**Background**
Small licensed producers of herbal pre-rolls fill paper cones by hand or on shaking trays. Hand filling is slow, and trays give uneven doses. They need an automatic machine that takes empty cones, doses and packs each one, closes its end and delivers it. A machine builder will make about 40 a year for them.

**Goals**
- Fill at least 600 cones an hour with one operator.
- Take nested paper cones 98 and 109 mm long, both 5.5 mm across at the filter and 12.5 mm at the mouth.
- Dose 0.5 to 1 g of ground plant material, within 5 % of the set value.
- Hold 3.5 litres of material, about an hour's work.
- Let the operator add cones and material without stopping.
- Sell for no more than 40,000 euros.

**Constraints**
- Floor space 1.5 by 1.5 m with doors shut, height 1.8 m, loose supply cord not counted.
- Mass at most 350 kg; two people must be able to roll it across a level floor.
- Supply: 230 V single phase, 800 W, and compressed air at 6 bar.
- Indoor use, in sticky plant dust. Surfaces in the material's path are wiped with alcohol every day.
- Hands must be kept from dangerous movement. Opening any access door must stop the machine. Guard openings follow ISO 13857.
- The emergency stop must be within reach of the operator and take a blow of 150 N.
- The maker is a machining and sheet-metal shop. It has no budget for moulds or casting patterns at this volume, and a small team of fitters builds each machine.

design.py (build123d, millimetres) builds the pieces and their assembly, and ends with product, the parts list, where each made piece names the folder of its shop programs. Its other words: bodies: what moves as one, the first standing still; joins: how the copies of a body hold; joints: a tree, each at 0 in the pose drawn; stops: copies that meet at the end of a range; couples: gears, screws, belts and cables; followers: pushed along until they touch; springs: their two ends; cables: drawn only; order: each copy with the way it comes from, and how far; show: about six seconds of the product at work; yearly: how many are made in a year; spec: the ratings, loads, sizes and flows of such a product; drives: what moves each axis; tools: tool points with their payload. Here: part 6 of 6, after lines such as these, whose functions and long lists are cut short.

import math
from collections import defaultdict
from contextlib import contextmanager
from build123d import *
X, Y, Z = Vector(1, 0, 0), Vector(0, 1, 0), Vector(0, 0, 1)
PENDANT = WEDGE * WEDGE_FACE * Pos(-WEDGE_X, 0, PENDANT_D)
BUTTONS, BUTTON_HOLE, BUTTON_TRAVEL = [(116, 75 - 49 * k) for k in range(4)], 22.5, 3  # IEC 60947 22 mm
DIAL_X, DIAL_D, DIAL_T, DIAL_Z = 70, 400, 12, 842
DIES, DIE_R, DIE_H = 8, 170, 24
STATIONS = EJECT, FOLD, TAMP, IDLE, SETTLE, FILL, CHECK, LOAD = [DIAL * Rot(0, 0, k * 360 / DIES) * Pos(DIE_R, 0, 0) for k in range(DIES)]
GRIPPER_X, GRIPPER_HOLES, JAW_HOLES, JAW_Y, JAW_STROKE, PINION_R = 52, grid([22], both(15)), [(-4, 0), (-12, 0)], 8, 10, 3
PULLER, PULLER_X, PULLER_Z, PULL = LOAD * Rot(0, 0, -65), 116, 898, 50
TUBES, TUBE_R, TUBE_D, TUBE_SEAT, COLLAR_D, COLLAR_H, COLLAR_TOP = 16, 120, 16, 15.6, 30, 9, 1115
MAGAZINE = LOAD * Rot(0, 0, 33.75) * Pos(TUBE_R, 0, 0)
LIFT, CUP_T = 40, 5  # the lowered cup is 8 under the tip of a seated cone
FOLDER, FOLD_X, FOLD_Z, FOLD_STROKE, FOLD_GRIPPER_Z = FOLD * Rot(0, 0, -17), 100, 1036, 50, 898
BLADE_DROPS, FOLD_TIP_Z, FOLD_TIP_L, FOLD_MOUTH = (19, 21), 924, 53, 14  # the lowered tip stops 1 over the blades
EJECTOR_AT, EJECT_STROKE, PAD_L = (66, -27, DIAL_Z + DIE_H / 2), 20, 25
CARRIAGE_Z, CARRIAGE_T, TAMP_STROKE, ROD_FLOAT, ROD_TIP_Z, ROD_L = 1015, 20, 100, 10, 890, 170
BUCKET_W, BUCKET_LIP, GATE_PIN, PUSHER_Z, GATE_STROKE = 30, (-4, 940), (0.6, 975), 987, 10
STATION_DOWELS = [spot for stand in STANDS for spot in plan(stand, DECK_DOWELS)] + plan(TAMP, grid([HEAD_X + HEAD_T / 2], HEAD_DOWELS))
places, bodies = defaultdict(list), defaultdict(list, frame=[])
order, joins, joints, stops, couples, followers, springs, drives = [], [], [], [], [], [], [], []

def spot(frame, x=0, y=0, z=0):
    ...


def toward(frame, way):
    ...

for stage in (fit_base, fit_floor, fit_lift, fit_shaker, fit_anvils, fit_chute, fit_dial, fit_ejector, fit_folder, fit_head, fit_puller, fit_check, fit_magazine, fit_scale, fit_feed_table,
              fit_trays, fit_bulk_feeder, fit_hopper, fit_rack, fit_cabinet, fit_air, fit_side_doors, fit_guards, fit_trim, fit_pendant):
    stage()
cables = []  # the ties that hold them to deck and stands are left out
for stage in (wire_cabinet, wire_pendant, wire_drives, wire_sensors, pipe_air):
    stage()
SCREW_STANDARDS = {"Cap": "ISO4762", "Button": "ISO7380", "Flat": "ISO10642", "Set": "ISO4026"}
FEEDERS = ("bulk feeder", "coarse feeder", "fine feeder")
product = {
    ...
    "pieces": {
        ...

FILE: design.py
        **{name: {"bought": f"{SCREW_STANDARDS[name.split()[0]]} {name.split()[-1]}", "finish": "stainless steel"} for name in places if " screw M" in name},
    },
    "bodies": dict(bodies),
    "joins": joins,
    "joints": joints,
    "stops": stops,
    "couples": couples,
    "followers": followers,
    "springs": springs,
    "drives": drives,
    "tools": [{"on": "Puller finger-1", "at": spot(PULLER, z=PULLER_Z - 8), "payload_kg": 0.01},
              {"on": "Die block-1", "at": spot(EJECT, z=DIAL_Z + DIE_H), "payload_kg": 0.01},
              {"on": "Carousel-1", "at": spot(MAGAZINE, z=COLLAR_TOP), "payload_kg": 0.3},
              {"on": "Tamp rod-1", "at": spot(TAMP, z=ROD_TIP_Z), "payload_kg": 0.01},
              {"on": "Fold tip-1", "at": spot(FOLD, z=FOLD_TIP_Z), "payload_kg": 0.01}],
    # 230 V, 10 A: cord (H07RN-F), terminal row 1, isolator, breaker, filter; from there the power supply, and through both contactors terminal row 2.
    #   Row 2 feeds the inverter (dial motor and its brake, 1.2 A), the servo drive (tamper and its encoder, 1.6 A, peak 5 A), the motor relay
    #   (bridge breaker, 0.3 A) and the three feeder controllers (0.2 A each), whose coils hang on the feeder terminals.
    # 24 V, 6.2 A from the power supply: PLC, touch panel, weighing amplifier, sensors and vibrator (1.7 A); through the safety relay both stepper drivers
    #   (magazine and shaker, 2 A a phase, 1.4 A each from the rail), the contactor coils, the servo's brake, the dump valve and the valve board (1.1 A together).
    # Terminal row 3 brings the dwell, overload, home, limit, cone, stack, bed and pressure switches, the weighing amplifier and the pendant to the PLC, and takes
    #   the PLC's outputs to the feeder controllers and the vibrator, and the servo drive's output to its brake. It also brings both channels of the emergency stop
    #   and of the switches on the hopper's grid and the ten doors, one for each leaf, to the safety relay, which opens the contactors, so that both brakes fall in, and dumps the air.
    # Dosing: the PLC reads the load cell, runs the fine feeder fast to 80 % of the dose and slowly to the target, stops it, and only then opens the gate.
    #   It runs the coarse feeder while the fine tray's bed is low, and the bulk feeder while the coarse tray's bed is low.
    #   The level sensor and the link from the coarse controller hold the bulk controller when the hopper is empty or the coarse feeder has tripped.
    # The air units' reed switches plug into the valve island, whose sensor lead goes to the PLC's inputs; the dial turns only when all report "back".
    # Earth runs from the rows to the panel, the deck, the cabinet, its doors and the side door with the cord, and with each 230 V lead.
    # A lead with several cores is one cable that ends at one of its terminals
    "cables": cables,
    "order": order,
    "show": [
        {"move": {"puller": PULL, "cone lift": LIFT, "tamper": 60, "fold finger": JAW_STROKE, "breaker drive": 120, "shaker": 360, **dict.fromkeys(FEEDERS, 0.4)}, "seconds": 0.8},
        {"move": {"puller jaw": JAW_STROKE, "tamper": 30, "fold tip": FOLD_STROKE, "ejector": EJECT_STROKE, "breaker drive": 180, "shaker": 720, **dict.fromkeys(FEEDERS, 0)}, "seconds": 0.8},
        {"move": {"puller": 0, "gate pusher": GATE_STROKE, "vibrator": 1800, "tamper": 60, "fold tip": 0, "breaker drive": 300, "shaker": 1080}, "seconds": 0.8},
        {"move": {"puller jaw": 0, "gate pusher": 0, "cone lift": 0, "tamper": 0, "fold finger": 0, "ejector": 0, "breaker drive": 420, "shaker": 1440}, "seconds": 0.8},
        {"move": {"dial": 360 / DIES, "magazine": 360 / TUBES, "breaker drive": 600, **dict.fromkeys(FEEDERS, -0.4)}, "seconds": 1.1},
        {"move": {"puller": PULL, "cone lift": LIFT, "tamper": 60, "fold finger": JAW_STROKE, "fold tip": FOLD_STROKE, "ejector": EJECT_STROKE, "gate pusher": GATE_STROKE, "shaker": 1800}, "seconds": 0.8},
        {"move": {"puller": 0, "cone lift": 0, "tamper": 0, "fold finger": 0, "fold tip": 0, "ejector": 0, "gate pusher": 0, "vibrator": 3600, "shaker": 2160}, "seconds": 0.8},
        {"move": {"dial": 720 / DIES, "magazine": 720 / TUBES, "breaker drive": 780, **dict.fromkeys(FEEDERS, 0)}, "seconds": 1.1},
    ],
    "spec": {"grams": 300000, "volts": 230, "watts": 800,
             "loads": [{"on": "Emergency mushroom-1", "newtons": 150, "way": toward(PENDANT, -Z), "at": spot(PENDANT, *BUTTONS[0], 27)}]},
}
